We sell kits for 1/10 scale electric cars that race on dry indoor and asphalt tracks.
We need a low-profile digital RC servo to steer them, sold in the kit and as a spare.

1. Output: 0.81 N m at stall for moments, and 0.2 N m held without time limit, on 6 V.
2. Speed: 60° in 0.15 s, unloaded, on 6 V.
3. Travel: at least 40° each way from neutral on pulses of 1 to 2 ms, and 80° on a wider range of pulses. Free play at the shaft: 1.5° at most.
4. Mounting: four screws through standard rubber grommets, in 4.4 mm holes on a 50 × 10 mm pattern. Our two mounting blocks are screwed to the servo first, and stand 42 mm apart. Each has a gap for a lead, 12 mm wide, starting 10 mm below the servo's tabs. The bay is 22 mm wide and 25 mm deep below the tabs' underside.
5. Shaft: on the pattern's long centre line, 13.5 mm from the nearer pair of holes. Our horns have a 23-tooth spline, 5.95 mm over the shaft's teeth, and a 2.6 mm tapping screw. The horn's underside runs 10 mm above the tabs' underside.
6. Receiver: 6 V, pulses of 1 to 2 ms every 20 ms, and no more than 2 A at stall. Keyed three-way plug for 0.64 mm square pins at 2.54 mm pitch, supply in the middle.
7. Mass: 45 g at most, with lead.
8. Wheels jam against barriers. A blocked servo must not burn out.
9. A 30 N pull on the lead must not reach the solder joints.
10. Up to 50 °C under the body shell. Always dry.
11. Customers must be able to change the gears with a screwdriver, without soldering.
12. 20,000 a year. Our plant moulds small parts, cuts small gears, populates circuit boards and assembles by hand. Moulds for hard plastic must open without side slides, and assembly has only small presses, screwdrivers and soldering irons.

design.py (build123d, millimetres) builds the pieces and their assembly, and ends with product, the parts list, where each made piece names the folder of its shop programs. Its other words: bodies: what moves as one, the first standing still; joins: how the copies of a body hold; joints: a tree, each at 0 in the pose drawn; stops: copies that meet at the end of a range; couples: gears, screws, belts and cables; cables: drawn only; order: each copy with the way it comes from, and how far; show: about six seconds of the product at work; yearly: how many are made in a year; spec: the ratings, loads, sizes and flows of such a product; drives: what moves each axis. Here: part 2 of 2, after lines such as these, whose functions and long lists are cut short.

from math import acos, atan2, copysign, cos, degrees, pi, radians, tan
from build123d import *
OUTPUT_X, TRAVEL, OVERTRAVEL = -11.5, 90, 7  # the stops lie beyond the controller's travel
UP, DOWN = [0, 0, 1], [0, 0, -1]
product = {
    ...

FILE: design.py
    "order": [
        {"put": ["Middle case-1"]},
        {"put": ["Centre pin-1", "End pin-1"], "from": UP, "travel": 15},
        {"put": ["Potentiometer-1", "Potentiometer shaft-1"], "from": DOWN, "travel": 25},
        {"put": ["Potentiometer screw-1", "Potentiometer screw-2"], "from": DOWN, "travel": 15},
        {"group": "drive", "steps": [
            {"put": ["Motor can-1", "Motor rotor-1"]},
            {"put": ["Motor pinion-1"], "from": UP, "travel": 5},
        ]},
        {"put": ["@drive"], "from": DOWN, "travel": 20},
        {"put": ["Motor screw-1", "Motor screw-2"], "from": UP, "travel": 20},
        # The case stands upright on an anvil that backs the potentiometer, and the greased gears drop on from above
        {"put": ["First gear-1"], "from": UP, "travel": 18},
        {"put": ["Second gear-1"], "from": UP, "travel": 15},
        {"group": "shaft", "steps": [
            {"put": ["Output gear-1"]},
            {"put": ["Lower bearing inner ring-1", "Lower bearing outer ring-1"], "from": DOWN, "travel": 6},
        ]},
        {"put": ["@shaft"], "from": UP, "travel": 14},
        {"put": ["Third gear-1"], "from": UP, "travel": 18},
        {"group": "top", "steps": [
            {"put": ["Top case-1"]},
            {"put": ["Upper bearing inner ring-1", "Upper bearing outer ring-1"], "from": DOWN, "travel": 18},
        ]},
        {"put": ["@top"], "from": UP, "travel": 22},
        # Turned over, it lies on the top case; the motor's tags are soldered once the board sits on its pegs
        {"put": ["Lead grommet-1"], "from": DOWN, "travel": 10},  # it comes threaded on the lead, which is soldered to the board by now
        {"put": ["Control board-1"], "from": DOWN, "travel": 8},
        {"put": ["Bottom cover-1"], "from": DOWN, "travel": 10},
        {"put": [f"Case screw-{k}" for k in (1, 2, 3, 4)], "from": DOWN, "travel": 25},
        {"put": ["Label-1"], "from": UP, "travel": 6},
        {"put": ["Plug housing-1", "Plug contact-1", "Plug contact-2", "Plug contact-3"], "from": [1, 0, 0], "travel": 15},
    ],
    "show": [
        {"move": {"output": 45}, "seconds": 0.8},
        {"move": {"output": -45}, "seconds": 1.2},
        {"move": {"output": TRAVEL}, "seconds": 1.4},
        {"move": {"output": -TRAVEL}, "seconds": 1.8},
        {"move": {"output": 0}, "seconds": 1},
    ],
    "spec": {
        "grams": 39.9,  # with its lead and grease
        "volts": 6,
        "work": [{"drive": "rotor", "by": "motor", "out": "output", "travel": 2 * TRAVEL, "newtons": 810, "rated": 5.2}],  # both at stall
        "loads": [{"joint": "output", "newton_metres": 0.81}],
    },
}
